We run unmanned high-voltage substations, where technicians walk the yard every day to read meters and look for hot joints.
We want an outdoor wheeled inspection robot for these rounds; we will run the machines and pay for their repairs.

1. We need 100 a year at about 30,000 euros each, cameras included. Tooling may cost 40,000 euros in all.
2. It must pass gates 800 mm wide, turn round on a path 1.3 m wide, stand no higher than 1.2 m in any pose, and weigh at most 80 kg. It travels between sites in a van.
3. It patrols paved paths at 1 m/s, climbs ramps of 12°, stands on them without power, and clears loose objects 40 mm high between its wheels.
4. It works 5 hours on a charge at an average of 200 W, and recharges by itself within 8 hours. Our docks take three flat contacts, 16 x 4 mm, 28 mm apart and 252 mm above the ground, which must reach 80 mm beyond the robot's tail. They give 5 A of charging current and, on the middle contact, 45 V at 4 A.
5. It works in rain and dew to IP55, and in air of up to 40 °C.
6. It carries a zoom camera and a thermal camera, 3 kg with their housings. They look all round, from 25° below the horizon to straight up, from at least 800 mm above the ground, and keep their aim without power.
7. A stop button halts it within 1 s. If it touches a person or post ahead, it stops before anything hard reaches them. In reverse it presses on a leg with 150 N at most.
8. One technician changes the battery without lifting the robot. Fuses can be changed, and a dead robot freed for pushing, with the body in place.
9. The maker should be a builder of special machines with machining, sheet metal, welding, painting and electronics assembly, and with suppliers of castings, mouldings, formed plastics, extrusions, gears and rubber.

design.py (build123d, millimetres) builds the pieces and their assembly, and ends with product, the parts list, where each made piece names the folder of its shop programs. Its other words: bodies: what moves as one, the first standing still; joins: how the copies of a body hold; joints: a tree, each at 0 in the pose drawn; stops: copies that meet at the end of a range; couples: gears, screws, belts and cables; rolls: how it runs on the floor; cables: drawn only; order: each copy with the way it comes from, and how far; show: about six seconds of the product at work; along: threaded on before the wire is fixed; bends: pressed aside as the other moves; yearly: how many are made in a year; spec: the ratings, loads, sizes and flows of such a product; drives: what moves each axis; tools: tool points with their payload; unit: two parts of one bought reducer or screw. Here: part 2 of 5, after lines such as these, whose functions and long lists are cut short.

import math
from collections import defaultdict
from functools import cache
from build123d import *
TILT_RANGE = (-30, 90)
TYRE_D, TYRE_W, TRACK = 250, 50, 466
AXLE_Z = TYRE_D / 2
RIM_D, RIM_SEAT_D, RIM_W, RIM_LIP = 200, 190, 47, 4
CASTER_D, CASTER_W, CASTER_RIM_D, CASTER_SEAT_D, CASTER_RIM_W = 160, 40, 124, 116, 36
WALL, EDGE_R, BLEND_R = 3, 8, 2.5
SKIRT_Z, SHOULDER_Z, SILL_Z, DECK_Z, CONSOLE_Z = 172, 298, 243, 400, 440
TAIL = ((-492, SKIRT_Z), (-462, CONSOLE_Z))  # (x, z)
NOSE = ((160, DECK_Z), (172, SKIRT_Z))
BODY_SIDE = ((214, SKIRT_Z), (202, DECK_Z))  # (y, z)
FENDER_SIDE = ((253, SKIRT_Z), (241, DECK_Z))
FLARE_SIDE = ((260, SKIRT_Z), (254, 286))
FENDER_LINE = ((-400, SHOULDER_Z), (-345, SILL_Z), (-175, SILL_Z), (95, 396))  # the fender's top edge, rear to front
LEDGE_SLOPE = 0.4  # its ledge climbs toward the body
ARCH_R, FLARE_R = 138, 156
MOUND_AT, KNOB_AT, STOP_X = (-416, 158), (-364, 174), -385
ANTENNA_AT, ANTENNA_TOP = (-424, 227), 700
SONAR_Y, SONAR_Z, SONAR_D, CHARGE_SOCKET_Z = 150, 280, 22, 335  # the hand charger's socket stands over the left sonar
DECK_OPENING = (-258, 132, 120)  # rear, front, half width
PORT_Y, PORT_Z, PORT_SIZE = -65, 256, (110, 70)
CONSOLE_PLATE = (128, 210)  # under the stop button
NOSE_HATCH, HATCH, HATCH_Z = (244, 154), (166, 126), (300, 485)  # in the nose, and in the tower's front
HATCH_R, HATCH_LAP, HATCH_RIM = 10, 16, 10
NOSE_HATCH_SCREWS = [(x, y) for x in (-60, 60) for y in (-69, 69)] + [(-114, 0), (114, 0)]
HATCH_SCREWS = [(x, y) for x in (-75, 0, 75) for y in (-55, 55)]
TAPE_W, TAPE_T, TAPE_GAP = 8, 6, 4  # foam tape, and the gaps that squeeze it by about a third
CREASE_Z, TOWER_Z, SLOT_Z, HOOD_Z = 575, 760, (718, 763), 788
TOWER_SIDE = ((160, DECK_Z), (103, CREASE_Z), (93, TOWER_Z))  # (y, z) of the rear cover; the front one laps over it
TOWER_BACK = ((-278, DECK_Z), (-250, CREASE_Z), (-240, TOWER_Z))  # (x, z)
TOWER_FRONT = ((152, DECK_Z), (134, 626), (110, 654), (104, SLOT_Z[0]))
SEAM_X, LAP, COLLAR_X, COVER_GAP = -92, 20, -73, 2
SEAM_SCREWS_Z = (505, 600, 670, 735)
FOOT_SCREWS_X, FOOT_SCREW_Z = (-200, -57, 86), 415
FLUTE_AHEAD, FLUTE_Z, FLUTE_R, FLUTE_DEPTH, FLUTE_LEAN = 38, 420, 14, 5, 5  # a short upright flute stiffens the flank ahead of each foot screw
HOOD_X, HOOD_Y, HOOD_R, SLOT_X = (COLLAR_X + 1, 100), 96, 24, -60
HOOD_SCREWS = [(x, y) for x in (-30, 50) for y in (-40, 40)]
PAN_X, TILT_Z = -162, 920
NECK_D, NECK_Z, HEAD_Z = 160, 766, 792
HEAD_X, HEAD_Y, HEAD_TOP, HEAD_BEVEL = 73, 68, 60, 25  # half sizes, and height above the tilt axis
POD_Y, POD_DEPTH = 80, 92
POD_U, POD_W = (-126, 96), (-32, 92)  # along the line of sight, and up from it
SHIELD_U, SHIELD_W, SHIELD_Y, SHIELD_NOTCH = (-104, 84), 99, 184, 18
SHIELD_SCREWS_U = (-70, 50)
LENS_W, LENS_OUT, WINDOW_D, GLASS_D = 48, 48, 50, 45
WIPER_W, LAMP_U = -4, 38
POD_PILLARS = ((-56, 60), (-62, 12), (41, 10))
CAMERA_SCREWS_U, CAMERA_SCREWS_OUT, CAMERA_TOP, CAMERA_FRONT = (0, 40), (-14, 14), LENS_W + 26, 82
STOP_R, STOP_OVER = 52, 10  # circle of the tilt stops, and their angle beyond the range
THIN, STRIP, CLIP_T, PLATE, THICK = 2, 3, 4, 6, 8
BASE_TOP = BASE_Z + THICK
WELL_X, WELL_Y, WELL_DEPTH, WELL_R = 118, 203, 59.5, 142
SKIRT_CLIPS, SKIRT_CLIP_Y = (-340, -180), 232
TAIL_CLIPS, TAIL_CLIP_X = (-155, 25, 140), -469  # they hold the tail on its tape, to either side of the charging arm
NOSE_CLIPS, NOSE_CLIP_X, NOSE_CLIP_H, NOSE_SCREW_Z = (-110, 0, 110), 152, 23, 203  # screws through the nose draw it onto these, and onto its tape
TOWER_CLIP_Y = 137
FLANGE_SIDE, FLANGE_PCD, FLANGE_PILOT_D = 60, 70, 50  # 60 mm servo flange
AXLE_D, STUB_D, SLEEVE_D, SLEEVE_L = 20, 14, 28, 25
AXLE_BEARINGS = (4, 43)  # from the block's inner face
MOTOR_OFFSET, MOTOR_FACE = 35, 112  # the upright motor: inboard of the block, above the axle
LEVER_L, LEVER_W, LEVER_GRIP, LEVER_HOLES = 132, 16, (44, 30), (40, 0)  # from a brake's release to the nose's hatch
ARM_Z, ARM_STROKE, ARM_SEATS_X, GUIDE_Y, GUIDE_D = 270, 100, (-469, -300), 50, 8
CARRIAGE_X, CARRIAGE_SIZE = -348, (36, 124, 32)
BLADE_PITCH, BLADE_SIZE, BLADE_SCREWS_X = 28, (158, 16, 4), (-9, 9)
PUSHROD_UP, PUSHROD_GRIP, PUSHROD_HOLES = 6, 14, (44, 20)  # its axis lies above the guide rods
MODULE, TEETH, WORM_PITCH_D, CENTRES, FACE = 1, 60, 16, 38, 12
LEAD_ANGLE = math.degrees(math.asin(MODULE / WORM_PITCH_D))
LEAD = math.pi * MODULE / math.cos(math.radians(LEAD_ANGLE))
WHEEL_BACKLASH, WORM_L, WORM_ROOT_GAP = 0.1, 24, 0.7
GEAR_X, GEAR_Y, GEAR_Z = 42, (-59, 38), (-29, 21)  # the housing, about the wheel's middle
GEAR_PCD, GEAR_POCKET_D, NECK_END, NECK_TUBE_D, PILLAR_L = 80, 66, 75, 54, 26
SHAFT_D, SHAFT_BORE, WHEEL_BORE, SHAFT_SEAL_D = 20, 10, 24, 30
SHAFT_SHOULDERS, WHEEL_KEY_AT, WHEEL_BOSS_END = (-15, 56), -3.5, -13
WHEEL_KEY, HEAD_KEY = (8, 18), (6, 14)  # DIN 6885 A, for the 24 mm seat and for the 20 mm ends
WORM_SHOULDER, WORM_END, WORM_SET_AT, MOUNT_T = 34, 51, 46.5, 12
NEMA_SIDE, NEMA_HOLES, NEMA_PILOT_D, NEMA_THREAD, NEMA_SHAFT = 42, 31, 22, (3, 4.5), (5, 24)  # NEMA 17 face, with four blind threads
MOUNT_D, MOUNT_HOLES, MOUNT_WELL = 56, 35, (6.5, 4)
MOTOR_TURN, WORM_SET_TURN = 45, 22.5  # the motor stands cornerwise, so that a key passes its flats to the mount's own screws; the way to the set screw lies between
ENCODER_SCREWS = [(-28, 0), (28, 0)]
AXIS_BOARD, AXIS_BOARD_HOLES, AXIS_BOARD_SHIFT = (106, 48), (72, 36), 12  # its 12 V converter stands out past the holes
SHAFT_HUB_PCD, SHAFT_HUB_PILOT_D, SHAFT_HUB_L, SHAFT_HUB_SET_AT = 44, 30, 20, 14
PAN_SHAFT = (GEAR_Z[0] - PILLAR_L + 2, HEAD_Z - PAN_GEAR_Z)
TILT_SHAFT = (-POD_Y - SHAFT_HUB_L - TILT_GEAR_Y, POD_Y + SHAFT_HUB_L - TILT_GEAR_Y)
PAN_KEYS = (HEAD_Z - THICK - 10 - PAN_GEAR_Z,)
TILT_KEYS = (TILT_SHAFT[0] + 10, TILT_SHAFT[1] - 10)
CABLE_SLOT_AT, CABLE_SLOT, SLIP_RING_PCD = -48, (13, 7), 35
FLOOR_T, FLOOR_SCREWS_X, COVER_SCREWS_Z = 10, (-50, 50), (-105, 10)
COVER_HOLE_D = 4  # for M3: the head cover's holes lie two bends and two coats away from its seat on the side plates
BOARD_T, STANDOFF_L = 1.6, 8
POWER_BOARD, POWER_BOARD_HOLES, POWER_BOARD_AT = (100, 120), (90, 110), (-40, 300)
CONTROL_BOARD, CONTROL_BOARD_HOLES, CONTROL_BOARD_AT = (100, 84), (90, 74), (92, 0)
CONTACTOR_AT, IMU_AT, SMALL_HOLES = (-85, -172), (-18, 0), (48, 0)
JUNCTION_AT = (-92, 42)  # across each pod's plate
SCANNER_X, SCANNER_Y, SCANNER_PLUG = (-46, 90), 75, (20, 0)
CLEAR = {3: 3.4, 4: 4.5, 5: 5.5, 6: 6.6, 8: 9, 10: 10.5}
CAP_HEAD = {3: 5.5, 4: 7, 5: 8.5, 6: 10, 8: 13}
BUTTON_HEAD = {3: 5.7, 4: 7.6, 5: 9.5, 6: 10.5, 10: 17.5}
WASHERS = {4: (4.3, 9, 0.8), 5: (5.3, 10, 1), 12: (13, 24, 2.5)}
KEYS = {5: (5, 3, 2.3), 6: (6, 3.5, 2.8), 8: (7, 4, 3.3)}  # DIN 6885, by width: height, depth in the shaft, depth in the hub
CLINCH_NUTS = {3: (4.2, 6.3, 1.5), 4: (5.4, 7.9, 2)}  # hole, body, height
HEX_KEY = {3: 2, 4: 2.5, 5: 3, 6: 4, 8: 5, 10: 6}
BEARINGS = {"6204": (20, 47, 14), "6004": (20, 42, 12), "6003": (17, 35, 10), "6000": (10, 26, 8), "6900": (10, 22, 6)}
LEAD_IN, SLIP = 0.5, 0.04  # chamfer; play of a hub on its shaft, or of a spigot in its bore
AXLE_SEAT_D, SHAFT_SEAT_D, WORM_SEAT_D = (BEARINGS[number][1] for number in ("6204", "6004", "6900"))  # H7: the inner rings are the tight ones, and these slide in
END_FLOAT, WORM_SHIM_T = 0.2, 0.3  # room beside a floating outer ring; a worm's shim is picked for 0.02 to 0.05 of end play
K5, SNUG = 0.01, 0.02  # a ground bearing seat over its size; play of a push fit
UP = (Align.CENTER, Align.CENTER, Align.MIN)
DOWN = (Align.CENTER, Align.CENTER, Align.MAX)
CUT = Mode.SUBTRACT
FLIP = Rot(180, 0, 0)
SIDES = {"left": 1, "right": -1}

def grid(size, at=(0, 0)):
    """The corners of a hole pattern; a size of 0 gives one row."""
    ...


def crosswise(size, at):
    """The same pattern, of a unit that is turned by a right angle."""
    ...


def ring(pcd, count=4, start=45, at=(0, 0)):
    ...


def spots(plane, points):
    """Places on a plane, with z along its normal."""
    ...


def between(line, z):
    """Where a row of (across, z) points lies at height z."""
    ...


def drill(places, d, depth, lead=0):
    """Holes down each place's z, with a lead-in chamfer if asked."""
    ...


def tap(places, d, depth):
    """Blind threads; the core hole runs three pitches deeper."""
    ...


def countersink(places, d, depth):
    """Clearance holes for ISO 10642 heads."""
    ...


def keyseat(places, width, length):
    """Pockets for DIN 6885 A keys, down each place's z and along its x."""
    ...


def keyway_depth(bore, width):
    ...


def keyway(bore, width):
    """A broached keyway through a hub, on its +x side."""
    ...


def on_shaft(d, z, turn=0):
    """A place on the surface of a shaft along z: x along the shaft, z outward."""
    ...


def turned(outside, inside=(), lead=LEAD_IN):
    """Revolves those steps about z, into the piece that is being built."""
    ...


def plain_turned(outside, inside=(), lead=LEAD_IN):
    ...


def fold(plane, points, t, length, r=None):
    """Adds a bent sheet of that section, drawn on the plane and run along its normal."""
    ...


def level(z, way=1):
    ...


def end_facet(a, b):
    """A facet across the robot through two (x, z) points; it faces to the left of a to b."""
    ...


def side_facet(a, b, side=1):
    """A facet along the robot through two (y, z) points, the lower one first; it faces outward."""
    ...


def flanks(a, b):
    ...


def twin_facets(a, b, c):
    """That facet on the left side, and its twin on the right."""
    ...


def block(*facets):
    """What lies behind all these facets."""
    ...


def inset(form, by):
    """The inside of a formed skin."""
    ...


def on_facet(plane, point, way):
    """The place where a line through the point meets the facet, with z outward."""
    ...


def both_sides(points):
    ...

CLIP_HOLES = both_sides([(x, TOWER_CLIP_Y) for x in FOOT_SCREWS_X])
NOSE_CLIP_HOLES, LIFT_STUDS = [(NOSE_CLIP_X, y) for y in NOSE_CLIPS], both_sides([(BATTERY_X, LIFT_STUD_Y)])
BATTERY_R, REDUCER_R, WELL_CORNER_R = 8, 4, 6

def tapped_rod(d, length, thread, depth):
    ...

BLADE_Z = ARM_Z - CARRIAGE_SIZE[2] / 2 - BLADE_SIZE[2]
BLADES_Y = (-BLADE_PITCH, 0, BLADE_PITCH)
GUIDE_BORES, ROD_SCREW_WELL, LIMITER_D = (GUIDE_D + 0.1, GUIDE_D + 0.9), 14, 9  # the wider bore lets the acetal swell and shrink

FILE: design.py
GUIDE_L, ROD_THREAD = ARM_SEATS_X[1] - ARM_SEATS_X[0], (4, 11)


def make_guide_rod():
    return tapped_rod(GUIDE_D, GUIDE_L, *ROD_THREAD)


def make_blade_carriage():
    length, _, height = CARRIAGE_SIZE
    with BuildPart() as carriage:
        Box(*CARRIAGE_SIZE)
        face = Plane.YZ.offset(length / 2)
        for y, bore in zip((-GUIDE_Y, GUIDE_Y), GUIDE_BORES):
            drill(spots(face, [(y, 0)]), bore, length)
        drill(spots(face, [(0, PUSHROD_UP)]), LIMITER_D + 0.1, length)
        drill([Plane((-length / 2, 0, PUSHROD_UP), z_dir=(-1, 0, 0)).location], ROD_SCREW_WELL, length - PUSHROD_GRIP)
        tap([Pos(x, y, -height / 2) * FLIP for x in BLADE_SCREWS_X for y in BLADES_Y], 4, 10.5)
    return carriage.part


SOLDER_CUP = 2, 5


def make_charging_blade():
    """The origin lies under the middle of the carriage."""
    length, width, t = BLADE_SIZE
    with BuildPart() as blade:
        with BuildSketch() as outline:
            with Locations((CARRIAGE_SIZE[0] / 2, 0)):
                Rectangle(length, width, align=(Align.MAX, Align.CENTER))
            fillet(outline.vertices().group_by(Axis.X)[0], 3)
        extrude(amount=t)
        drill(spots(Plane.XY.offset(t), [(x, 0) for x in BLADE_SCREWS_X]), CLEAR[4], t)
        drill(spots(Plane.YZ.offset(CARRIAGE_SIZE[0] / 2), [(0, t / 2)]), *SOLDER_CUP)
    return blade.part


PORT_SLOTS, PORT_SEAL_T = [(y, BLADE_Z + BLADE_SIZE[2] / 2 - PORT_Z) for y in BLADES_Y], 1


def make_port_plate():
    """x runs across the robot, y up the rear face."""
    with BuildPart() as plate:
        with BuildSketch():
            RectangleRounded(*PORT_SIZE, 5)
            with Locations(PORT_SLOTS):
                RectangleRounded(BLADE_SIZE[1] + 4, BLADE_SIZE[2] + 4, 1.5, mode=CUT)
        extrude(amount=STRIP)
    return plate.part


def make_port_seal():
    """Lies under the port plate. Its lips grip each blade by 0.25 all round, parked or run out."""
    with BuildPart() as seal:
        with BuildSketch():
            RectangleRounded(*PORT_SIZE, 5)
            with Locations(PORT_SLOTS):
                RectangleRounded(BLADE_SIZE[1] - 0.5, BLADE_SIZE[2] - 0.5, 0.3, mode=CUT)
        extrude(amount=PORT_SEAL_T)
    return seal.part


# ================================================================ shell
TAIL_FACET, NOSE_FACET = end_facet(*TAIL), end_facet(*NOSE)
SONAR_PLACES = [on_facet(NOSE_FACET, (0, side * SONAR_Y, SONAR_Z), (1, 0, 0)) for side in (1, -1)]
CHARGE_SOCKET_PLACE = on_facet(NOSE_FACET, (0, SONAR_Y, CHARGE_SOCKET_Z), (1, 0, 0))
NOSE_SCREW_PLACES = [on_facet(NOSE_FACET, (0, y, NOSE_SCREW_Z), (1, 0, 0)) for y in NOSE_CLIPS]
ANTENNA_PLACES = spots(Plane.XY.offset(SHOULDER_Z), both_sides([ANTENNA_AT]))
KNOB_PLACES = spots(Plane.XY.offset(DECK_Z), both_sides([KNOB_AT]))
STOP_PLACE = Pos(STOP_X, 0, CONSOLE_Z)
FLARE_LEAN = round(math.degrees(math.asin(side_facet(*FLARE_SIDE).z_dir.Z)), 2)
# Each arch is routed square to the other flare, on which the shell then lies
ARCH_PLACES = {side: Pos(0, s * FLARE_SIDE[0][0], AXLE_Z) * Rot(-s * (90 + FLARE_LEAN), 0, 0) for side, s in SIDES.items()}
STOP_HOLE, PANEL_HOLE, STUD_HOLE, BLADE_HOLE = 22.3, 16.2, 10.2, 21  # 22 mm and 16 mm panel devices, M10 studs
FORM_MARGIN = 30  # a forming tool runs on so far past the trim line
HATCH_PLACES = [on_facet(front, (0, 0, z), (1, 0, 0)) for front, z in zip((NOSE_FACET, end_facet(*TOWER_FRONT[1::-1])), HATCH_Z)]
TAIL_LEAN = round(math.degrees(math.asin(TAIL_FACET.z_dir.Z)), 2)


def hatch_outline(size, grow=0):
    with BuildSketch() as outline:
        RectangleRounded(size[0] + 2 * grow, size[1] + 2 * grow, max(HATCH_R + grow, 3))
    return outline.sketch


def hatch_opening(size, place, lean=0):
    """Routed square to what the skin stands on, which leans by so much."""
    extrude(Pos(place.position) * Rot(0, lean, 0) * Plane.YZ.location * hatch_outline(size, 1), 20, both=True, mode=CUT)


@cache
def shell_hull():
    """Body, console and fenders as one faceted solid with rounded edges."""
    fender_y, foot = FENDER_SIDE[0][0], SKIRT_Z - FORM_MARGIN
    corners = twin_facets((NOSE[1][0], 205, SKIRT_Z), (146, fender_y, SKIRT_Z), (NOSE[0][0], 200, DECK_Z))
    outline = [level(foot, -1), TAIL_FACET, NOSE_FACET, *corners, *flanks(*FENDER_SIDE)]
    body = [*outline, *flanks(*BODY_SIDE)]
    ledges = [twin_facets((a[0], fender_y, a[1]), (a[0], fender_y - 10, a[1] + 10 * LEDGE_SLOPE), (b[0], fender_y, b[1]))
              for a, b in zip(FENDER_LINE, FENDER_LINE[1:])]
    with BuildPart() as hull:
        add(block(*body, level(DECK_Z)))
        add(block(*body, level(CONSOLE_Z), end_facet((-425, CONSOLE_Z), (-392, DECK_Z))))
        add(block(*body, level(CONSOLE_Z), *flanks((146, DECK_Z), (116, CONSOLE_Z)), end_facet((-310, CONSOLE_Z), (-300, DECK_Z))))
        add(block(*outline, level(SHOULDER_Z), *ledges[0]))
        add(block(*outline, *ledges[1]))
        add(block(*outline, level(DECK_Z), *ledges[2]))
        fillet([e for e in hull.edges() if e.bounding_box().max.Z > foot + 1], EDGE_R)
    return hull.part


def arch_flare(t):
    with BuildPart() as flare:
        with Locations(Plane((0, WELL_Y, AXLE_Z), x_dir=(0, 0, -1), z_dir=(0, 1, 0))):
            Cone(FLARE_R + 10 - t, FLARE_R - 4 - t, 80, align=UP)
        split(bisect_by=side_facet(*FLARE_SIDE).offset(-t), keep=Keep.BOTTOM)
        fillet(flare.faces().filter_by(GeomType.PLANE).sort_by(Axis.Y)[-1].edges(), 7 - t)
    return flare.part


def mound(t):
    with BuildPart() as hump:
        with Locations((*MOUND_AT, DECK_Z - 10)):
            Cone(35 - t, 26 - t, 78 - t, align=UP)
        fillet(hump.edges().sort_by(Axis.Z)[-1], 18 - t)
    return hump.part


@cache
def shell_form(t):
    """All that lies t or more under the shell's outer face."""
    foot = level(SKIRT_Z - 9)
    with BuildPart() as form:
        add((inset(shell_hull(), t) if t else shell_hull()).split(foot))
        for bulge in (arch_flare(t).split(foot), mound(t)):
            for twin in (bulge, bulge.mirror(Plane.XZ)):
                add(twin)
                fillet([e for e in form.edges(Select.NEW) if e.bounding_box().max.Z > foot.origin.Z + 1], BLEND_R + t)
    return form.part


def deck_opening():
    rear, front, half = DECK_OPENING
    with BuildSketch() as opening:
        with Locations(((rear + front) / 2, 0)):
            RectangleRounded(front - rear, 2 * half, 12)
    return opening.sketch


def make_shell():
    with BuildPart() as shell:
        add(shell_form(0))
        add(shell_form(WALL), mode=CUT)
        split(bisect_by=level(SKIRT_Z), keep=Keep.TOP)
        with Locations(*ARCH_PLACES.values()):
            Cylinder(ARCH_R, 60, mode=CUT)
        extrude(Plane.XY.offset(DECK_Z) * deck_opening(), -WALL, mode=CUT)
        hatch_opening(NOSE_HATCH, HATCH_PLACES[0], TAIL_LEAN)
        drill(spots(Plane.XY.offset(DECK_Z), CLIP_HOLES), CLEAR[6], WALL)
        drill([STOP_PLACE], STOP_HOLE, WALL)
        drill(KNOB_PLACES + ANTENNA_PLACES, PANEL_HOLE, WALL)
        drill([*SONAR_PLACES, CHARGE_SOCKET_PLACE], SONAR_D, WALL)
        drill(NOSE_SCREW_PLACES, CLEAR[4], WALL)
        drill([on_facet(TAIL_FACET, (0, PORT_Y + y, BLADE_Z + BLADE_SIZE[2] / 2), (1, 0, 0)) for y in BLADES_Y], BLADE_HOLE, WALL)
    return shell.part


WELL_DRAFT = 3


@cache
def well_form(t):
    """All that lies t or more inside the left wheel well; its back is parallel to the flare."""
    flare, length, foot = side_facet(*FLARE_SIDE), 140, BASE_TOP - FORM_MARGIN
    flank = length / 2 * math.tan(math.radians(WELL_DRAFT))
    with BuildPart() as form:
        with Locations(Plane((0, FLARE_SIDE[1][0], AXLE_Z), x_dir=(0, 0, -1), z_dir=(0, 1, 0))):
            Cone(WELL_R - t - flank, WELL_R - t + flank, length)
        split(bisect_by=flare.offset(t - WELL_DEPTH), keep=Keep.TOP)
        fillet(form.faces().filter_by(GeomType.PLANE).sort_by(Axis.Y)[0].edges(), EDGE_R - t)
        split(bisect_by=side_facet((WELL_Y + length, foot - 2 * flank), (WELL_Y, foot)), keep=Keep.TOP)
    return form.part


def make_wheel_well():
    """Its rim is glued inside the flare, and its foot stands on a tape on the base plate."""
    with BuildPart() as well:
        add(well_form(0))
        add(well_form(WALL), mode=CUT)
        split(bisect_by=level(BASE_TOP + TAPE_GAP), keep=Keep.TOP)
        split(bisect_by=side_facet(*FLARE_SIDE).offset(-WALL), keep=Keep.BOTTOM)
    return well.part


def make_console_plate():
    """Spreads a blow on the stop button over the console."""
    with BuildPart() as plate:
        with BuildSketch():
            RectangleRounded(*CONSOLE_PLATE, 12)
            Circle(STOP_HOLE / 2 + 0.5, mode=CUT)
        extrude(amount=STRIP)
    return plate.part


# A hatch lies in the skin. Its screws clamp it on washers, which are glued to the frame and let its foam be squeezed from 1.5 to 1.
HATCH_FOAM_T = 1.5


def frame_for(size, holes):
    with BuildPart() as frame:
        with BuildSketch():
            add(hatch_outline(size, HATCH_RIM))
            add(hatch_outline(size, -HATCH_LAP), mode=CUT)
        extrude(amount=-PLATE)
        drill(spots(Plane.XY, holes), 5, PLATE)
    return frame.part


def gasket_for(size, holes):
    with BuildPart() as gasket:
        with BuildSketch():
            add(hatch_outline(size))
            add(hatch_outline(size, -HATCH_LAP), mode=CUT)
            with Locations(holes):
                Circle(WASHERS[5][1] / 2, mode=CUT)
        extrude(amount=HATCH_FOAM_T)
    return gasket.part


def lid_for(size, holes, t):
    with BuildPart() as hatch:
        extrude(hatch_outline(size), t)
        drill(spots(Plane.XY.offset(t), holes), CLEAR[5], t)
    return hatch.part


def make_hatch_frame():
    return frame_for(HATCH, HATCH_SCREWS)


def make_hatch_gasket():
    return gasket_for(HATCH, HATCH_SCREWS)


def make_hatch():
    return lid_for(HATCH, HATCH_SCREWS, THIN)


def make_nose_hatch_frame():
    return frame_for(NOSE_HATCH, NOSE_HATCH_SCREWS)


def make_nose_hatch_gasket():
    return gasket_for(NOSE_HATCH, NOSE_HATCH_SCREWS)


def make_nose_hatch():
    return lid_for(NOSE_HATCH, NOSE_HATCH_SCREWS, STRIP)


def wall_clip(wall, floor_z, screw_y, height):
    """A steel angle that stands on a floor and leans against the inside of a left wall; the origin lies under its foot's screw."""
    foot, top = (wall.intersect(Axis((0, 0, floor_z + z), (0, 1, 0))).Y - screw_y for z in (0, height))
    fold(Plane.YZ.offset(-15), [(-9, 0), (foot, 0), (top, height)], CLIP_T, 30)


def make_skirt_clip():
    with BuildPart() as clip:
        wall_clip(side_facet(*FENDER_SIDE).offset(-WALL), BASE_TOP, SKIRT_CLIP_Y, 36)
        drill([level(CLIP_T).location], 4, CLIP_T)
    return clip.part


def make_tail_clip():
    with BuildPart() as clip:
        wall_clip(side_facet(*((-x, z) for x, z in TAIL)).offset(-WALL), BASE_TOP, -TAIL_CLIP_X, 36)
        drill([level(CLIP_T).location], 4, CLIP_T)
    return clip.part


NOSE_CLIP_PLACES = [Pos(*hole, BASE_TOP) * Rot(0, 0, -90) for hole in NOSE_CLIP_HOLES]


def make_nose_clip():
    with BuildPart() as clip:
        wall_clip(side_facet(*NOSE[::-1]).offset(-WALL), BASE_TOP, NOSE_CLIP_X, NOSE_CLIP_H)
        drill([level(CLIP_T).location], CLEAR[4], CLIP_T)
        drill([NOSE_CLIP_PLACES[0].inverse() * NOSE_SCREW_PLACES[0] * Pos(0, 0, -WALL)], 4, CLIP_T)
    return clip.part


# ================================================================ tower
def tower_wall(z, side=1, out=0):
    """The rear cover's outer side facet at that height, moved outward by so much."""
    return side_facet(*(TOWER_SIDE[:2] if z < CREASE_Z else TOWER_SIDE[1:]), side).offset(out)


def foot_screw_place(x, side):
    """On the outside of the cover that stands at x; the front cover's clips stand one wall further out."""
    out = WALL * (x > SEAM_X)
    return Pos(0, side * out / tower_wall(0).z_dir.Y) * on_facet(tower_wall(0, side), (x, 0, FOOT_SCREW_Z), (0, 1, 0))


def seam_places(side, out):
    return [on_facet(tower_wall(z, side), (SEAM_X, 0, z), (0, 1, 0)) * Pos(0, 0, out) for z in SEAM_SCREWS_Z]


def tower_form(side_view, out):
    """The tower's section, so much larger than the rear cover's, cut to a side view."""
    foot = DECK_Z - FORM_MARGIN
    half = [(between(TOWER_SIDE, foot), foot), *TOWER_SIDE[1:]]
    with BuildPart() as form:
        with BuildSketch(Plane.YZ):
            Polygon(*half, *[(-y, z) for y, z in reversed(half)], align=None)
            if out:
                offset(amount=out, kind=Kind.INTERSECTION)
        extrude(amount=400, both=True)
        with BuildSketch(Plane.XZ):
            with BuildLine():
                Polyline(*side_view, close=True)
            make_face()
        extrude(amount=200, both=True, mode=Mode.INTERSECT)
        fillet([e for e in form.edges() if e.bounding_box().max.Z > foot + 1], EDGE_R)
    return form.part


@cache
def rear_cover_form():
    foot, end = DECK_Z - FORM_MARGIN, SEAM_X + LAP / 2 + FORM_MARGIN
    return tower_form([(between(TOWER_BACK, foot), foot), *TOWER_BACK[1:], (end, TOWER_Z), (end + FORM_MARGIN, foot)], 0)


@cache
def front_cover_form():
    foot, end, top = DECK_Z - FORM_MARGIN, SEAM_X - LAP / 2 - FORM_MARGIN, TOWER_Z + WALL
    return tower_form([(between(TOWER_FRONT, foot), foot), *TOWER_FRONT[1:], (COLLAR_X, SLOT_Z[0]), (COLLAR_X - 2, top), (end, top), (end - FORM_MARGIN, foot)], WALL)


def fluted(form, t, front):
    """All that lies t or more under the outer face of the front or the rear cover."""
    y = between(TOWER_SIDE, FLUTE_Z) + front * WALL / tower_wall(0).z_dir.Y + FLUTE_R - FLUTE_DEPTH
    with BuildSketch(Plane.XZ) as half:
        with Locations((0, FLUTE_R + t)):
            SlotCenterToCenter(2 * (FLUTE_R + t), 2 * (FLUTE_R + t), rotation=90)
        split(bisect_by=Plane.YZ)
    flute = revolve(half.sketch, Axis.Z)
    with BuildPart() as body:
        add(inset(form, t) if t else form)
        with Locations([Pos(x + FLUTE_AHEAD, side * y, FLUTE_Z) * Rot(side * FLUTE_LEAN, 0, 0) for x in FOOT_SCREWS_X if (x > SEAM_X) == front for side in (1, -1)]):
            add(flute, mode=CUT)
    return body.part


NECK_PLACE, NECK_HOLE, SCANNER_ROOM = Pos(PAN_X, 0, TOWER_Z), NECK_TUBE_D + 2 * TAPE_GAP, TAPE_GAP


def make_rear_tower_cover():
    with BuildPart() as cover:
        add(fluted(rear_cover_form(), 0, front=False))
        add(fluted(rear_cover_form(), WALL, front=False), mode=CUT)
        split(bisect_by=level(DECK_Z + COVER_GAP), keep=Keep.TOP)
        split(bisect_by=Plane.YZ.offset(SEAM_X + LAP / 2), keep=Keep.BOTTOM)
        drill([NECK_PLACE], NECK_HOLE, WALL)
        for side in (1, -1):
            drill(seam_places(side, 0), CLEAR[4], WALL)
            drill([foot_screw_place(x, side) for x in FOOT_SCREWS_X if x < SEAM_X], CLEAR[4], WALL)
    return cover.part


def scanner_outline(room=0):
    rear, front = SCANNER_X[0] - room, SCANNER_X[1] + room
    with BuildSketch() as outline:
        with Locations(((rear + front) / 2, 0)):
            Rectangle(front - rear, 2 * (SCANNER_Y + room))
        fillet(outline.vertices().group_by(Axis.X)[-1], 45 + room)
        fillet(outline.vertices().group_by(Axis.X)[0], 6 + room)
    return outline.sketch


def make_front_tower_cover():
    with BuildPart() as cover:
        add(fluted(front_cover_form(), 0, front=True))
        add(fluted(front_cover_form(), WALL, front=True), mode=CUT)
        split(bisect_by=level(DECK_Z + COVER_GAP), keep=Keep.TOP)
        split(bisect_by=Plane.YZ.offset(SEAM_X - LAP / 2), keep=Keep.TOP)
        extrude(Plane.XY.offset(SLOT_Z[0]) * scanner_outline(SCANNER_ROOM), -WALL, mode=CUT)
        hatch_opening(HATCH, HATCH_PLACES[1])
        for side in (1, -1):
            drill(seam_places(side, WALL), CLEAR[4], WALL)
            drill([foot_screw_place(x, side) for x in FOOT_SCREWS_X if x > SEAM_X], CLEAR[4], WALL)
    return cover.part


def make_tower_clip():
    with BuildPart() as clip:
        wall_clip(tower_wall(0, out=-WALL), DECK_Z, TOWER_CLIP_Y - WALL / 2, 25)
        with BuildSketch(Plane.XY.offset(CLIP_T)):
            SlotOverall(CLEAR[5] + 3.5, CLEAR[5], rotation=90)  # it slides to suit either cover
        extrude(amount=-CLIP_T, mode=CUT)
        drill([Pos(-SEAM_X + 1, WALL / 2 - TOWER_CLIP_Y, -DECK_Z) * foot_screw_place(SEAM_X - 1, 1) * Pos(0, 0, -WALL)], 4, CLIP_T)
    return clip.part


def make_seam_strip():
    """Backs the lap of the two covers on the left; the origin lies on the tower's middle plane."""
    ends = SEAM_SCREWS_Z[0] - 12, SEAM_SCREWS_Z[-1] + 10
    low, high = (tower_wall(z, out=-WALL).intersect(Axis((0, 0, z), (0, 1, 0))) for z in ends)
    crease = tower_wall(ends[0], out=-WALL).intersect(tower_wall(ends[1], out=-WALL)).position
    with BuildPart() as strip:
        fold(Plane.YZ.offset(-9), [(p.Y, p.Z - CREASE_Z) for p in (low, crease, high)], CLIP_T, 18)
        drill([Pos(-SEAM_X, 0, -CREASE_Z) * place for place in seam_places(1, -WALL)], 4, CLIP_T)
    return strip.part


@cache
def hood_form():
    foot = SLOT_Z[0] - FORM_MARGIN
    with BuildPart() as form:
        add(block(level(foot, -1), level(HOOD_Z), *flanks((HOOD_Y, SLOT_Z[0]), (HOOD_Y - 3.5, HOOD_Z)),
                  end_facet((HOOD_X[0], SLOT_Z[0]), (HOOD_X[0] + 3.5, HOOD_Z)), end_facet((HOOD_X[1] - 3.5, HOOD_Z), (HOOD_X[1], SLOT_Z[0]))))
        fillet([e for e in form.edges() if e.bounding_box().size.Z > 1 and e.center().X > 0], HOOD_R)
        fillet([e for e in form.edges() if e.bounding_box().size.Z > 1 and e.center().X < 0], EDGE_R)
        fillet(form.edges().group_by(Axis.Z)[-1], 6)
    return form.part


def make_scanner_hood():
    with BuildPart() as hood:
        add(hood_form())
        add(inset(hood_form(), WALL), mode=CUT)
        split(bisect_by=level(SLOT_Z[0] + 5), keep=Keep.TOP)  # its back stands on the rounded foot of the collar
        with Locations((SLOT_X, 0, SLOT_Z[1])):
            Box(200, 220, 60, align=(Align.MIN, Align.CENTER, Align.MAX), mode=CUT)
        drill(spots(Plane.XY.offset(HOOD_Z), HOOD_SCREWS), CLEAR[4], WALL)
    return hood.part


# ================================================================ worm gear: z is the output axis, the worm runs along x
WORM_FACES = [Plane((way * GEAR_X, -CENTRES, 0), x_dir=(0, 1, 0), z_dir=(way, 0, 0)) for way in (1, -1)]
GEAR_TOP = Plane.XY.offset(GEAR_Z[1])
GEAR_BOTTOM = Plane((0, 0, GEAR_Z[0]), x_dir=(1, 0, 0), z_dir=(0, 0, -1))
BOARD_FACE = Plane((0, GEAR_Y[1], sum(GEAR_Z) / 2), x_dir=(1, 0, 0), z_dir=(0, 1, 0))
NEMA_SCREWS, MOUNT_SCREWS = grid((NEMA_HOLES, NEMA_HOLES)), grid((MOUNT_HOLES, MOUNT_HOLES))
MOTOR_SCREW_SEATS = [Rot(0, 0, MOTOR_TURN) * Pos(*hole, MOUNT_WELL[1]) * FLIP for hole in NEMA_SCREWS]  # in the mount, from the gear's side
NECK_FLANGE, GEAR_FLOOR_HOLE, WORM_RELIEF_D = 8, 35, 17  # the hole in the floor is the encoder's pilot
GREASE_PORT = Plane((0, GEAR_Y[0], 0), x_dir=(1, 0, 0), z_dir=(0, -1, 0)).location  # over the mesh; 15 g of synthetic worm-gear grease


def make_worm_housing():
    with BuildPart() as housing:
        with Locations((0, GEAR_Y[0], GEAR_Z[0])):
            Box(2 * GEAR_X, GEAR_Y[1] - GEAR_Y[0], GEAR_Z[1] - GEAR_Z[0], align=(Align.CENTER, Align.MIN, Align.MIN))
        drill([GEAR_TOP.location], GEAR_POCKET_D, GEAR_Z[1] - SHAFT_SHOULDERS[0] - 2, LEAD_IN)
        drill([Pos(0, 0, SHAFT_SHOULDERS[0] + 2)], SHAFT_SEAT_D, BEARINGS["6004"][2] + 2, LEAD_IN)
        drill([GEAR_BOTTOM.location], GEAR_FLOOR_HOLE, 3)
        for face, holes in zip(WORM_FACES, (MOUNT_SCREWS, NEMA_SCREWS)):
            drill([face.location], WORM_SEAT_D, GEAR_X, LEAD_IN)
            tap(spots(face, holes), 3, 9.5)
        tap(spots(GEAR_TOP, ring(GEAR_PCD)), 4, 9.5)
        tap(spots(GEAR_BOTTOM, ring(GEAR_PCD)), 5, 13)
        tap(spots(GEAR_BOTTOM, ENCODER_SCREWS), 3, 7)
        tap(spots(BOARD_FACE, grid(AXIS_BOARD_HOLES)), 3, 7)
        drill([GREASE_PORT], 5, -GEAR_Y[0] - CENTRES)
    return housing.part


NECK_SPIGOT, NECK_SEAT = GEAR_Z[1] - 4, SHAFT_SHOULDERS[1] + BEARINGS["6004"][2]

BEARING_NECK = ([(GEAR_POCKET_D - SLIP, NECK_SPIGOT, GEAR_Z[1]), (92, GEAR_Z[1], GEAR_Z[1] + NECK_FLANGE), (NECK_TUBE_D, GEAR_Z[1] + NECK_FLANGE, NECK_END)],
                [(44, NECK_SPIGOT, SHAFT_SHOULDERS[1] - 2), (SHAFT_SEAT_D, SHAFT_SHOULDERS[1] - 2, NECK_SEAT + END_FLOAT), (SHAFT_SEAL_D, NECK_SEAT + END_FLOAT, NECK_END)])


def make_bearing_neck():
    with BuildPart() as neck:
        turned(*BEARING_NECK)
        drill(spots(GEAR_TOP.offset(NECK_FLANGE), ring(GEAR_PCD)), CLEAR[4], NECK_FLANGE)
    return neck.part


WORM_JOURNAL_D, WORM_JOURNALS = BEARINGS["6900"][0], ((-WORM_SHOULDER - BEARINGS["6900"][2], -WORM_SHOULDER), (WORM_SHOULDER, WORM_END))
WORM_ROOT_D, WORM_SHANK_D, WORM_BORE = WORM_PITCH_D - 2.5 * MODULE, 13.2, (NEMA_SHAFT[0], NEMA_SHAFT[1] - (GEAR_X + MOUNT_T - WORM_END) + 1.5)


def worm_steps(stock=0):
    (short, long), journal_d = WORM_JOURNALS, WORM_JOURNAL_D + K5 + stock
    return ([(journal_d, *short), (WORM_SHANK_D, -WORM_SHOULDER, -WORM_L / 2), (WORM_PITCH_D + 2 * MODULE, -WORM_L / 2, WORM_L / 2),
             (WORM_SHANK_D, WORM_L / 2, WORM_SHOULDER), (journal_d, *long)],)


def worm_groove():
    """One turn of the groove, which starts on +x."""
    root, tip = WORM_ROOT_D / 2, WORM_PITCH_D / 2 + MODULE + 0.2
    flank = (tip - root) * math.tan(math.radians(20))
    with BuildPart() as groove:
        with BuildLine() as path:
            Helix(LEAD, LEAD, root)
        with BuildSketch(Plane.XZ):
            Polygon((root, -WORM_ROOT_GAP / 2), (tip, -WORM_ROOT_GAP / 2 - flank), (tip, WORM_ROOT_GAP / 2 + flank), (root, WORM_ROOT_GAP / 2), align=None)
        sweep(path=path.line, is_frenet=True)
    return groove.part


def make_worm():
    groove, turns = worm_groove(), math.ceil(WORM_L / 2 / LEAD + 0.5)
    with BuildPart() as worm:
        turned(*worm_steps())
        for turn in range(-turns, turns):
            add(Pos(0, 0, turn * LEAD) * groove, mode=CUT)
        drill([level(WORM_END).location], *WORM_BORE, LEAD_IN)
        drill([on_shaft(WORM_JOURNAL_D + K5, WORM_SET_AT, 180 + WORM_SET_TURN)], 3, 5)
    return worm.part


# The wheel is a stock gear that is hobbed with a copy of this worm, so its throat wraps the worm and they touch along a line:
# 4.5 N m give 160 N on 8 mm of line, 220 MPa, and the peak 310, where tin bronze bears 400.
WHEEL_PITCH_D = TEETH * LEAD / math.pi
WHEEL_THROAT_R = CENTRES - WHEEL_PITCH_D / 2 - MODULE
GAP_SWING = CENTRES + 4  # the hob opens each gap toward the wheel's faces, as this wider swing does
WORM_WHEEL = [(40, WHEEL_BOSS_END, -FACE / 2), (63, -FACE / 2, FACE / 2)], [(WHEEL_BORE, WHEEL_BOSS_END, FACE / 2)]


def tooth_gap():
    """The involute gap on +x of the wheel's middle plane, swung round the worm at its lead angle."""
    pitch_r, pressure = WHEEL_PITCH_D / 2, math.radians(20)
    base_r = pitch_r * math.cos(pressure)
    involute = lambda angle: math.tan(angle) - angle
    half_gap = lambda r: (LEAD / 2 + WHEEL_BACKLASH) / 2 / pitch_r + involute(math.acos(base_r / r)) - involute(pressure)
    flank = [(r * math.cos(half_gap(r)), r * math.sin(half_gap(r))) for r in (pitch_r - 1.25 * MODULE, pitch_r, pitch_r + 1.4 * MODULE)]
    other = [(x, -y) for x, y in flank]
    with BuildPart() as gap:
        with BuildSketch():
            with BuildLine():
                ThreePointArc(*flank)
                ThreePointArc(*other)
                Line(flank[0], other[0])
                Line(flank[-1], other[-1])
            make_face()
        revolve(axis=Axis((GAP_SWING, 0, 0), (0, 1, 0)))
    return gap.part.rotate(Axis.X, -LEAD_ANGLE)


def make_worm_wheel():
    gap = tooth_gap()
    with BuildPart() as wheel:
        turned(*WORM_WHEEL, lead=0)
        Torus(CENTRES, WHEEL_THROAT_R, mode=CUT)
        for first in range(3):  # a tooth stands on +x
            add([Rot(0, 0, (k + 0.5) * 360 / TEETH) * gap for k in range(first, TEETH, 3)], mode=CUT)
        keyway(WHEEL_BORE, WHEEL_KEY[0])
    return wheel.part


WHEEL_SPACER = [(27, SHAFT_SHOULDERS[0], WHEEL_BOSS_END)], [(WHEEL_BORE + 0.15, SHAFT_SHOULDERS[0], WHEEL_BOSS_END)], 0


def make_wheel_spacer():
    return plain_turned(*WHEEL_SPACER)


WORM_SPIGOT = GEAR_X - WORM_SHOULDER - BEARINGS["6900"][2]
WORM_CAP_T, SPIGOT_LEAD, WORM_CAP_SPIGOT = 4, 0.3, WORM_SPIGOT - WORM_SHIM_T


def make_worm_cap():
    with BuildPart() as cap:
        with BuildSketch():
            RectangleRounded(NEMA_SIDE, NEMA_SIDE, 4)
        extrude(amount=WORM_CAP_T)
        Cylinder((WORM_SEAT_D - SLIP) / 2, WORM_CAP_SPIGOT, align=DOWN)
        drill(spots(Plane.XY.offset(WORM_CAP_T), NEMA_SCREWS), CLEAR[3], WORM_CAP_T)
        chamfer(cap.edges().sort_by(Axis.Z)[0], SPIGOT_LEAD)
        drill([level(-WORM_CAP_SPIGOT, -1).location], WORM_RELIEF_D, WORM_CAP_SPIGOT)
    return cap.part


MOTOR_MOUNT = [(WORM_SEAT_D - SLIP, -WORM_SPIGOT, 0), (MOUNT_D, 0, MOUNT_T)], [(WORM_RELIEF_D, -WORM_SPIGOT, MOUNT_T - 2.5), (NEMA_PILOT_D, MOUNT_T - 2.5, MOUNT_T)], SPIGOT_LEAD


def make_motor_mount():
    """The motor is screwed to it on the bench, from the gear's side; then it is screwed to the housing."""
    with BuildPart() as mount:
        turned(*MOTOR_MOUNT)
        drill(spots(Plane.XY.offset(MOUNT_T), MOUNT_SCREWS), CLEAR[3], MOUNT_T)
        drill(MOTOR_SCREW_SEATS, CLEAR[3], MOUNT_T)
        drill([seat * Pos(0, 0, MOUNT_WELL[1]) for seat in MOTOR_SCREW_SEATS], *MOUNT_WELL)
        drill([on_shaft(MOUNT_D, WORM_SET_AT - GEAR_X, WORM_SET_TURN)], CLEAR[5], MOUNT_D)  # way to the worm's set screw
    return mount.part


GEAR_PILLAR = [(12, 0, PILLAR_L)], [(CLEAR[5], 0, PILLAR_L)]


def make_gear_pillar():
    return plain_turned(*GEAR_PILLAR)


SHAFT_BODY_D = 26.5
SHAFT_JOURNALS = (SHAFT_SHOULDERS[0] - BEARINGS["6004"][2], SHAFT_SHOULDERS[0]), (SHAFT_SHOULDERS[1], NECK_SEAT)


def shaft_steps(ends, stock=0):
    (first, low), (high, last) = SHAFT_JOURNALS
    journal_d = SHAFT_D + K5 + stock
    return [(SHAFT_D - SLIP, ends[0], first), (journal_d, first, low), (WHEEL_BORE - SNUG, low, FACE / 2), (SHAFT_BODY_D, FACE / 2, high),
            (journal_d, high, last), (SHAFT_D - SLIP, last, ends[1])], [(SHAFT_BORE, *ends)]


# A wave spring presses this washer on the worm wheel: 250 N x 0.12 x 25 mm = 0.75 N m, so that wind can't rock the head within the backlash.
DRAG_TOP = FACE / 2 + 2
DRAG_WASHER = [(56, FACE / 2, DRAG_TOP), (45.5, DRAG_TOP, DRAG_TOP + 4)], [(44, FACE / 2, FACE / 2 + 1), (SHAFT_BODY_D + 0.4, FACE / 2 + 1, DRAG_TOP + 4)]


def make_drag_washer():
    return plain_turned(*DRAG_WASHER)


def hollow_shaft(ends, keys):
    turned(*shaft_steps(ends))
    keyseat([on_shaft(WHEEL_BORE, WHEEL_KEY_AT)], *WHEEL_KEY)
    keyseat([on_shaft(SHAFT_D, z) for z in keys], *HEAD_KEY)


SLIP_RING_SET_AT = PAN_SHAFT[0] + 5
SHAFT_VENT_D, SHAFT_VENT_AT = 2, SLIP_RING_SET_AT + 6  # head and pods breathe here, between the slip ring's rotor, which plugs the bore, and the encoder


def make_pan_shaft():
    with BuildPart() as shaft:
        hollow_shaft(PAN_SHAFT, PAN_KEYS)
        drill([on_shaft(SHAFT_D, SLIP_RING_SET_AT)], 3, SHAFT_D / 2)
        drill([on_shaft(SHAFT_D, SHAFT_VENT_AT)], SHAFT_VENT_D, SHAFT_D / 2)
    return shaft.part


def make_tilt_shaft():
    with BuildPart() as shaft:
        hollow_shaft(TILT_SHAFT, TILT_KEYS)
        with BuildSketch(on_shaft(SHAFT_D, CABLE_SLOT_AT)):
            SlotOverall(*CABLE_SLOT)
        extrude(amount=-SHAFT_D / 2, mode=CUT)
    return shaft.part


SHAFT_HUB = [(SHAFT_HUB_PILOT_D - SLIP, -4, 0), (54, 0, 8), (34, 8, SHAFT_HUB_L)], [(SHAFT_D, -4, SHAFT_HUB_L)]


def make_shaft_hub():
    with BuildPart() as hub:
        turned(*SHAFT_HUB)
        keyway(SHAFT_D, HEAD_KEY[0])
        drill(spots(Plane.XY.offset(8), ring(SHAFT_HUB_PCD)), 4, 8)
        drill([on_shaft(34, SHAFT_HUB_SET_AT, 180)], 5, 17)
    return hub.part


# ================================================================ head
TURNTABLE = [(NECK_D, NECK_Z - HEAD_Z, 0)], [(NECK_D - 8, NECK_Z - HEAD_Z, -THICK), (SHAFT_HUB_PILOT_D, -THICK, 0)]


def make_turntable():
    with BuildPart() as table:
        turned(*TURNTABLE)
        drill(spots(Plane.XY, ring(SHAFT_HUB_PCD)), CLEAR[4], THICK)
        drill([on_shaft(NECK_D, -THICK - SHAFT_HUB_SET_AT, 180)], CLEAR[3], 5)  # way to the hub's set screw
    return table.part


FLOOR_Y = HEAD_Y - PLATE


def make_head_floor():
    with BuildPart() as floor:
        with BuildSketch():
            RectangleRounded(2 * HEAD_X, 2 * FLOOR_Y, 1)
            Circle(7, mode=CUT)
        extrude(amount=FLOOR_T)
        drill(spots(Plane.XY.offset(FLOOR_T), ring(SHAFT_HUB_PCD)), CLEAR[4], FLOOR_T)
        tap([Plane((x, side * FLOOR_Y, FLOOR_T / 2), z_dir=(0, side, 0)).location for x in FLOOR_SCREWS_X for side in (1, -1)], 4, 12)
    return floor.part


HEAD_FOOT = HEAD_Z - TILT_Z
HEAD_PLATE_BORES = {"left": NECK_TUBE_D + 0.1, "right": SHAFT_SEAL_D}
HEAD_OUTLINE = [(HEAD_X, HEAD_FOOT), (HEAD_X, HEAD_TOP - HEAD_BEVEL), (HEAD_X - HEAD_BEVEL, HEAD_TOP)]
HEAD_OUTLINE += [(-x, z) for x, z in reversed(HEAD_OUTLINE)]
TILT_STOPS = [ring(2 * STOP_R, 1, 180 + angle)[0] for angle in (TILT_RANGE[0] - STOP_OVER, TILT_RANGE[1] + STOP_OVER)]


def head_plate(bore):
    """A side of the head about the tilt axis: x forward, y up."""
    with BuildSketch() as outline:
        Polygon(*HEAD_OUTLINE, align=None)
        fillet([v for v in outline.vertices() if v.Y > 0], 3)
    extrude(outline.sketch, PLATE)
    top = Plane.XY.offset(PLATE)
    drill([top.location], bore, PLATE, LEAD_IN)
    drill(spots(top, [(x, HEAD_FOOT + FLOOR_T / 2) for x in FLOOR_SCREWS_X]), CLEAR[4], PLATE)
    tap([Plane((way * HEAD_X, z, PLATE / 2), z_dir=(way, 0, 0)).location for way in (1, -1) for z in COVER_SCREWS_Z], 3, 8)


def make_left_head_plate():
    with BuildPart() as plate:
        head_plate(HEAD_PLATE_BORES["left"])
    return plate.part


def make_right_head_plate():
    with BuildPart() as plate:
        head_plate(HEAD_PLATE_BORES["right"])
        countersink(spots(Plane.XY.offset(PLATE), ring(GEAR_PCD)), 5, PLATE)
        drill(spots(Plane.XY.offset(PLATE), TILT_STOPS), 4, PLATE)
    return plate.part


COVER_SCREWS = [Plane((way * (HEAD_X + THIN), side * (HEAD_Y - PLATE / 2), z), z_dir=(way, 0, 0)).location for way in (1, -1) for side in (1, -1) for z in COVER_SCREWS_Z]


def make_head_cover():
    with BuildPart() as cover:
        fold(Plane.XZ.offset(-HEAD_Y - 2), HEAD_OUTLINE[::-1], THIN, 2 * HEAD_Y + 4, r=3)
        drill(COVER_SCREWS, COVER_HOLE_D, THIN)
    return cover.part


# A pod is drawn as the right one: x along the line of sight, y up from it, z outward from its plate.
GASKET_T, GASKET_GAP, POD_DRAFT = 4, 2.7, 3
POD_OUTLINE = [(POD_U[1], POD_W[0]), (POD_U[1], POD_W[1]), (POD_U[0] + 14, POD_W[1]), (POD_U[0], POD_W[1] - 14), (POD_U[0], -4), (-88, POD_W[0])]


def pod_wall(k, rise=0, lean=POD_DRAFT):
    """The facet over side k of the outline; from that rise on it leans in by lean degrees."""
    a, b = Vector(POD_OUTLINE[k]), Vector(POD_OUTLINE[(k + 1) % len(POD_OUTLINE)])
    way = (b - a).normalized()
    out = Vector(way.Y, -way.X)
    start = a + Vector(0, 0, rise) - out * rise * math.tan(math.radians(POD_DRAFT))
    return Plane(start, x_dir=way, z_dir=out * math.cos(math.radians(lean)) + Vector(0, 0, math.sin(math.radians(lean))))


WINDOW_PLACE = on_facet(pod_wall(0), (0, LENS_W, LENS_OUT), (1, 0, 0))
WIPER_PLACE = on_facet(pod_wall(0), (0, WIPER_W, LENS_OUT), (1, 0, 0))
LAMP_PLACE = on_facet(pod_wall(5), (LAMP_U, 0, LENS_OUT), (0, 1, 0))


@cache
def pod_hull():
    bevels = pod_wall(1, POD_DEPTH - 12, 45), pod_wall(3, 62, 58), pod_wall(5, 68, 45)
    with BuildPart() as hull:
        add(block(level(-FORM_MARGIN, -1), level(POD_DEPTH), *(pod_wall(k) for k in range(len(POD_OUTLINE))), *bevels))
        fillet([e for e in hull.edges() if e.bounding_box().max.Z > 0], 6)
    return hull.part


def pod_boss(t):
    with BuildPart() as boss:
        with Locations((10, 26, POD_DEPTH - 4)):
            Cone(30 - 1.3 * t, 16 - 0.4 * t, 16 - t, align=UP)
        fillet(boss.edges().sort_by(Axis.Z)[-1], 6 - t)
    return boss.part


@cache
def pod_form(t):
    with BuildPart() as form:
        add(inset(pod_hull(), t) if t else pod_hull())
        add(pod_boss(t))
    return form.part


@cache
def make_right_pod_cover():
    with BuildPart() as cover:
        add(pod_form(0))
        add(pod_form(WALL), mode=CUT)
        split(bisect_by=level(GASKET_GAP), keep=Keep.TOP)
        drill([WINDOW_PLACE], WINDOW_D, WALL)
        drill([WIPER_PLACE, LAMP_PLACE], STUD_HOLE, WALL)
        drill(spots(Plane.XY.offset(POD_DEPTH), POD_PILLARS), CLEAR[4], WALL)
    return cover.part


def make_left_pod_cover():
    with BuildPart() as cover:
        mirror(make_right_pod_cover(), Plane.XZ)
    return cover.part


def pod_outline():
    with BuildSketch() as outline:
        Polygon(*POD_OUTLINE, align=None)
        fillet(outline.vertices(), 6)
    return outline.sketch


BRACKET_SCREWS = [(u, LENS_W + 6) for u in (-20, 60)]


def make_pod_plate():
    """Its outer face is z = 0; the crest carries the sun shield."""
    with BuildPart() as plate:
        with BuildSketch():
            add(pod_outline())
            with Locations((sum(SHIELD_SCREWS_U) / 2, POD_W[1])):
                Trapezoid(164, SHIELD_W - POD_W[1], 45, align=(Align.CENTER, Align.MIN))
        extrude(amount=-PLATE)
        drill([Location()], SHAFT_HUB_PILOT_D, PLATE, LEAD_IN)
        drill([level(-PLATE, -1).location], SHAFT_HUB_PILOT_D, PLATE, LEAD_IN)
        drill(spots(Plane.XY, ring(SHAFT_HUB_PCD) + list(POD_PILLARS)), CLEAR[4], PLATE)
        drill(spots(Plane.XY, BRACKET_SCREWS + crosswise(SMALL_HOLES, JUNCTION_AT) + [(-STOP_R, 0)]), 4, PLATE)
        tap([Plane((u, SHIELD_W, -PLATE / 2), z_dir=(0, 1, 0)).location for u in SHIELD_SCREWS_U], 3, 8)
    return plate.part


def make_pod_gasket():
    with BuildPart() as gasket:
        with BuildSketch():
            add(pod_outline())
            offset(amount=-4.5, mode=CUT)
        extrude(amount=GASKET_T)
    return gasket.part


POD_PILLAR_D, POD_PILLAR_L = 10, POD_DEPTH - WALL


def make_pod_pillar():
    return tapped_rod(POD_PILLAR_D, POD_PILLAR_L, *ROD_THREAD)


CAMERA_U = sum(CAMERA_SCREWS_U) / 2


def make_camera_bracket():
    """The origin lies on the pod plate, level with the line of sight, midway between its screws."""
    shelf = CAMERA_TOP - LENS_W + STRIP
    with BuildPart() as bracket:
        fold(Plane.YZ.offset(-50), [(-4, 0), (shelf, 0), (shelf, LENS_OUT + 24)], STRIP, 100)
        drill(spots(Plane.XY.offset(STRIP), [(u - CAMERA_U, w - LENS_W) for u, w in BRACKET_SCREWS]), CLEAR[4], STRIP)
        drill([Plane((u - CAMERA_U, shelf, LENS_OUT + out), z_dir=(0, 1, 0)).location for u in CAMERA_SCREWS_U for out in CAMERA_SCREWS_OUT], CLEAR[3], STRIP)
    return bracket.part


BEZEL_D, BEZEL_T, BEZEL_DEPTH, GLASS_T = WINDOW_D + 8, 2, 6, 3
WINDOW_BEZEL = [(WINDOW_D - 0.2, -BEZEL_DEPTH, 0), (BEZEL_D, 0, BEZEL_T)], [(GLASS_D - 3, -BEZEL_DEPTH, BEZEL_T - GLASS_T), (GLASS_D + 0.2, BEZEL_T - GLASS_T, BEZEL_T)]


def make_window_bezel():
    return plain_turned(*WINDOW_BEZEL)


WIPER_ARM_AT, WIPER_ARM_T, WIPER_L, WIPER_PARK = 8, 1, 74, -34


def make_wiper_arm():
    """A leaf spring of 2 N/mm at the middle of the blade: with the lip's own give, it presses with 0.5 N."""
    with BuildPart() as arm:
        with BuildSketch():
            Circle(7)
            with Locations((WIPER_L / 2, 0)):
                SlotCenterToCenter(WIPER_L, 6)
            with Locations((0, 0)):
                RectangleRounded(6.2, 4.2, 0.5, mode=CUT)  # two flats on the wiper's shaft
        extrude(amount=WIPER_ARM_T)
    return arm.part


def make_sun_shield():
    """x along the line of sight, y across the head; the origin lies on its underside."""
    length = SHIELD_U[1] - SHIELD_U[0]
    with BuildPart() as shield:
        fold(Plane.YZ.offset(SHIELD_U[0]), [(-SHIELD_Y + THIN, -10), (-SHIELD_Y + THIN, 0), (SHIELD_Y - THIN, 0), (SHIELD_Y - THIN, -10)], THIN, length)
        fillet(shield.edges().filter_by(Axis.Y).group_by(Axis.Z)[0], 5)
        with BuildSketch():
            with Locations((SHIELD_U[0], 0)):
                RectangleRounded(2 * SHIELD_NOTCH, 2 * HEAD_Y - 8, 8)
        extrude(amount=THIN, mode=CUT)
        drill(spots(Plane.XY.offset(THIN), both_sides([(u, POD_Y - PLATE / 2) for u in SHIELD_SCREWS_U])), CLEAR[3], THIN)
    return shield.part


# ================================================================ circuit boards
def bare_board(size, holes, shift=0):
    with BuildPart() as board:
        with Locations((shift, 0)):
            Box(*size, BOARD_T, align=UP)
        drill(spots(Plane.XY.offset(BOARD_T), grid(holes)), 3.2, BOARD_T)
    return board.part


def make_power_board():
    return bare_board(POWER_BOARD, POWER_BOARD_HOLES)


def make_control_board():
    return bare_board(CONTROL_BOARD, CONTROL_BOARD_HOLES)


def make_axis_board():
    return bare_board(AXIS_BOARD, AXIS_BOARD_HOLES, AXIS_BOARD_SHIFT)


# ================================================================ bought parts, to their outside sizes
def make_screw(head, d, length):
    """ISO 4762 "cap", ISO 7380 "button", ISO 10642 "countersunk" or ISO 4026 "set"; the shank points down from z = 0."""
    r, tip = d / 2, 0.12 * d
    if head == "cap":
        top, rim = d, CAP_HEAD[d] / 2
        crown = [(r, 0), (rim, 0), (rim, 0.9 * d), (rim - 0.1 * d, top)]
    elif head == "button":
        top, rim = 0.55 * d, BUTTON_HEAD[d] / 2
        crown = [(r, 0), (rim, 0), (rim, 0.08 * d)]
    else:
        top, crown = 0, [(r, -0.62 * d), (1.12 * d, 0)] if head == "countersunk" else [(r, 0)]
    with BuildPart() as screw:
        with BuildSketch(Plane.XZ):
            with BuildLine():
                Polyline((0, top), (0, -length), (r - tip, -length), (r, tip - length), *crown)
                if head == "button":
                    RadiusArc(crown[-1], (0.4 * d, top), -1.1 * d)
                Line((0.4 * d, top) if head == "button" else crown[-1], (0, top))
            make_face()
        revolve(axis=Axis.Z)
        with BuildSketch(Plane.XY.offset(top)):
            RegularPolygon(d / 4 if head == "set" else HEX_KEY[d] / 2, 6, major_radius=False)
        extrude(amount=-0.35 * d, mode=CUT)
    return screw.part


def make_nut(d, across, height, collar=0):
    with BuildPart() as nut:
        with BuildSketch():
            RegularPolygon(across / 2, 6, major_radius=False)
        extrude(amount=height)
        if collar:
            Cylinder(across / 2 - 0.6, height + collar, align=UP)
        Hole(d / 2)
    return nut.part


def make_ring(bore, d, width):
    return plain_turned([(d, 0, width)], [(bore, 0, width)], 0)


def make_clinch_nut(size):
    hole, body, height = CLINCH_NUTS[size]
    return plain_turned([(hole, -0.9, 0), (body, 0, height)], [(size, -0.9, height)], 0)


LIFT_NUT_D, LIFT_NUT_H, THIN_NUT_H = 32, 18.4, 4


def make_lift_nut():
    return plain_turned([(16, 0, 10.4), (LIFT_NUT_D, 10.4, LIFT_NUT_H)], [(8, 0, LIFT_NUT_H)], 0)


def make_bearing_ring(number, inner):
    bore, d, width = BEARINGS[number]
    parting = bore + 0.32 * (d - bore)
    return plain_turned([(parting if inner else d, 0, width)], [(bore if inner else parting + 0.4, 0, width)], 0.3)


def make_lip_seal(shaft, d, width):
    return plain_turned([(d + 0.2, 0, width)], [(shaft - 0.2, 0, 1), (shaft + 1.5, 1, 2), (d - 4, 2, width)], 0)


def make_key(width, length):
    """Lies in its seat: z = 0 is the shaft's surface."""
    with BuildPart() as key:
        with BuildSketch(Plane.XY.offset(-KEYS[width][1])):
            SlotOverall(length, width)
        extrude(amount=KEYS[width][0])
    return key.part


def tyre(d, width, seat_d, rim_d, rim_w, grooves):
    with BuildPart() as rubber:
        with BuildSketch(Plane.XZ) as section:
            with Locations((rim_d / 2, 0)):
                Rectangle((d - rim_d) / 2, width, align=(Align.MIN, Align.CENTER))
            fillet(section.vertices().group_by(Axis.X)[-1], 0.28 * width)
            with Locations((seat_d / 2, 0)):
                Rectangle(10, rim_w - 2 * RIM_LIP, align=(Align.MIN, Align.CENTER))
            with Locations([(d / 2, z) for z in grooves]):
                Rectangle(4, 2.5, mode=CUT)
        revolve(axis=Axis.Z)
    return rubber.part


def make_drive_tyre():
    return tyre(TYRE_D, TYRE_W, RIM_SEAT_D + 0.2, RIM_D, RIM_W, (-7, 7))  # with room for the bond line


def make_caster_tyre():
    """One millimetre smaller than its seat."""
    return tyre(CASTER_D, CASTER_W, CASTER_SEAT_D - 1, CASTER_RIM_D, CASTER_RIM_W, (-4.5, 4.5))


def socket(place, size=(14, 10, 6)):
    """A keyed socket that stands on the place."""
    with Locations(place):
        Box(*size, align=UP)
        with Locations((0, size[1] / 2, 0)):
            Box(size[0] / 3, 2, size[2], align=UP)


# The reducer has its origin on the axle block's inner face, the motor on its own flange.
MOTOR_PLACE = Plane((0, MOTOR_FACE, -MOTOR_OFFSET), x_dir=(1, 0, 0), z_dir=(0, 1, 0)).location
MOTOR_L, MOTOR_SOCKETS, RELEASE_TOP = 115, (55, 100), 125  # the sockets face outward: power and brake; encoder
RELEASE_HOLES = spots(Plane.XY.offset(RELEASE_TOP), grid(LEVER_HOLES))
REDUCER_HOLES = spots(Plane.XY, ring(FLANGE_PCD)) + spots(Plane(MOTOR_PLACE), ring(FLANGE_PCD))


def make_reducer_case():
    with BuildPart() as case:
        Box(62, 62, 2 * MOTOR_OFFSET, align=DOWN)
        Cylinder(FLANGE_PILOT_D / 2 - 0.02, AXLE_BEARINGS[0] - END_FLOAT, align=UP)
        with BuildSketch(MOTOR_PLACE):
            RectangleRounded(FLANGE_SIDE, FLANGE_SIDE, REDUCER_R)
        extrude(amount=31 - MOTOR_FACE)
        drill([Pos(0, 0, AXLE_BEARINGS[0])], 33, AXLE_BEARINGS[0])
        drill([Location()], 24.2, 62)
        drill([Pos(0, 0, -MOTOR_OFFSET + 13.2)], 42.4, 26.4)
        drill([MOTOR_PLACE], FLANGE_PILOT_D, 3.5)
        drill([MOTOR_PLACE], 24.2, 20)
        drill([MOTOR_PLACE * Pos(0, 0, -19.8)], 30.2, 22.4)
        drill([MOTOR_PLACE], 12.2, MOTOR_FACE)
        drill(REDUCER_HOLES, 5, 12)
    return case.part


def make_reducer_output():
    with BuildPart() as output:
        turned([(24, -61.8, -0.5), (42, -MOTOR_OFFSET - 13, -MOTOR_OFFSET + 13)], [(STUB_D, -42, -0.5)], 0)
        Box(keyway_depth(STUB_D, 5), 5, 42, align=(Align.MIN, Align.CENTER, Align.MAX), mode=CUT)
    return output.part


def make_reducer_input():
    with BuildPart() as sun:
        turned([(24, -20, -5), (30, -42, -20), (12, 21.2 - MOTOR_FACE, -42)], [(STUB_D, -32, -5)], 0)
        Box(keyway_depth(STUB_D, 5), 5, 32, align=(Align.MIN, Align.CENTER, Align.MAX), mode=CUT)
    return sun.part
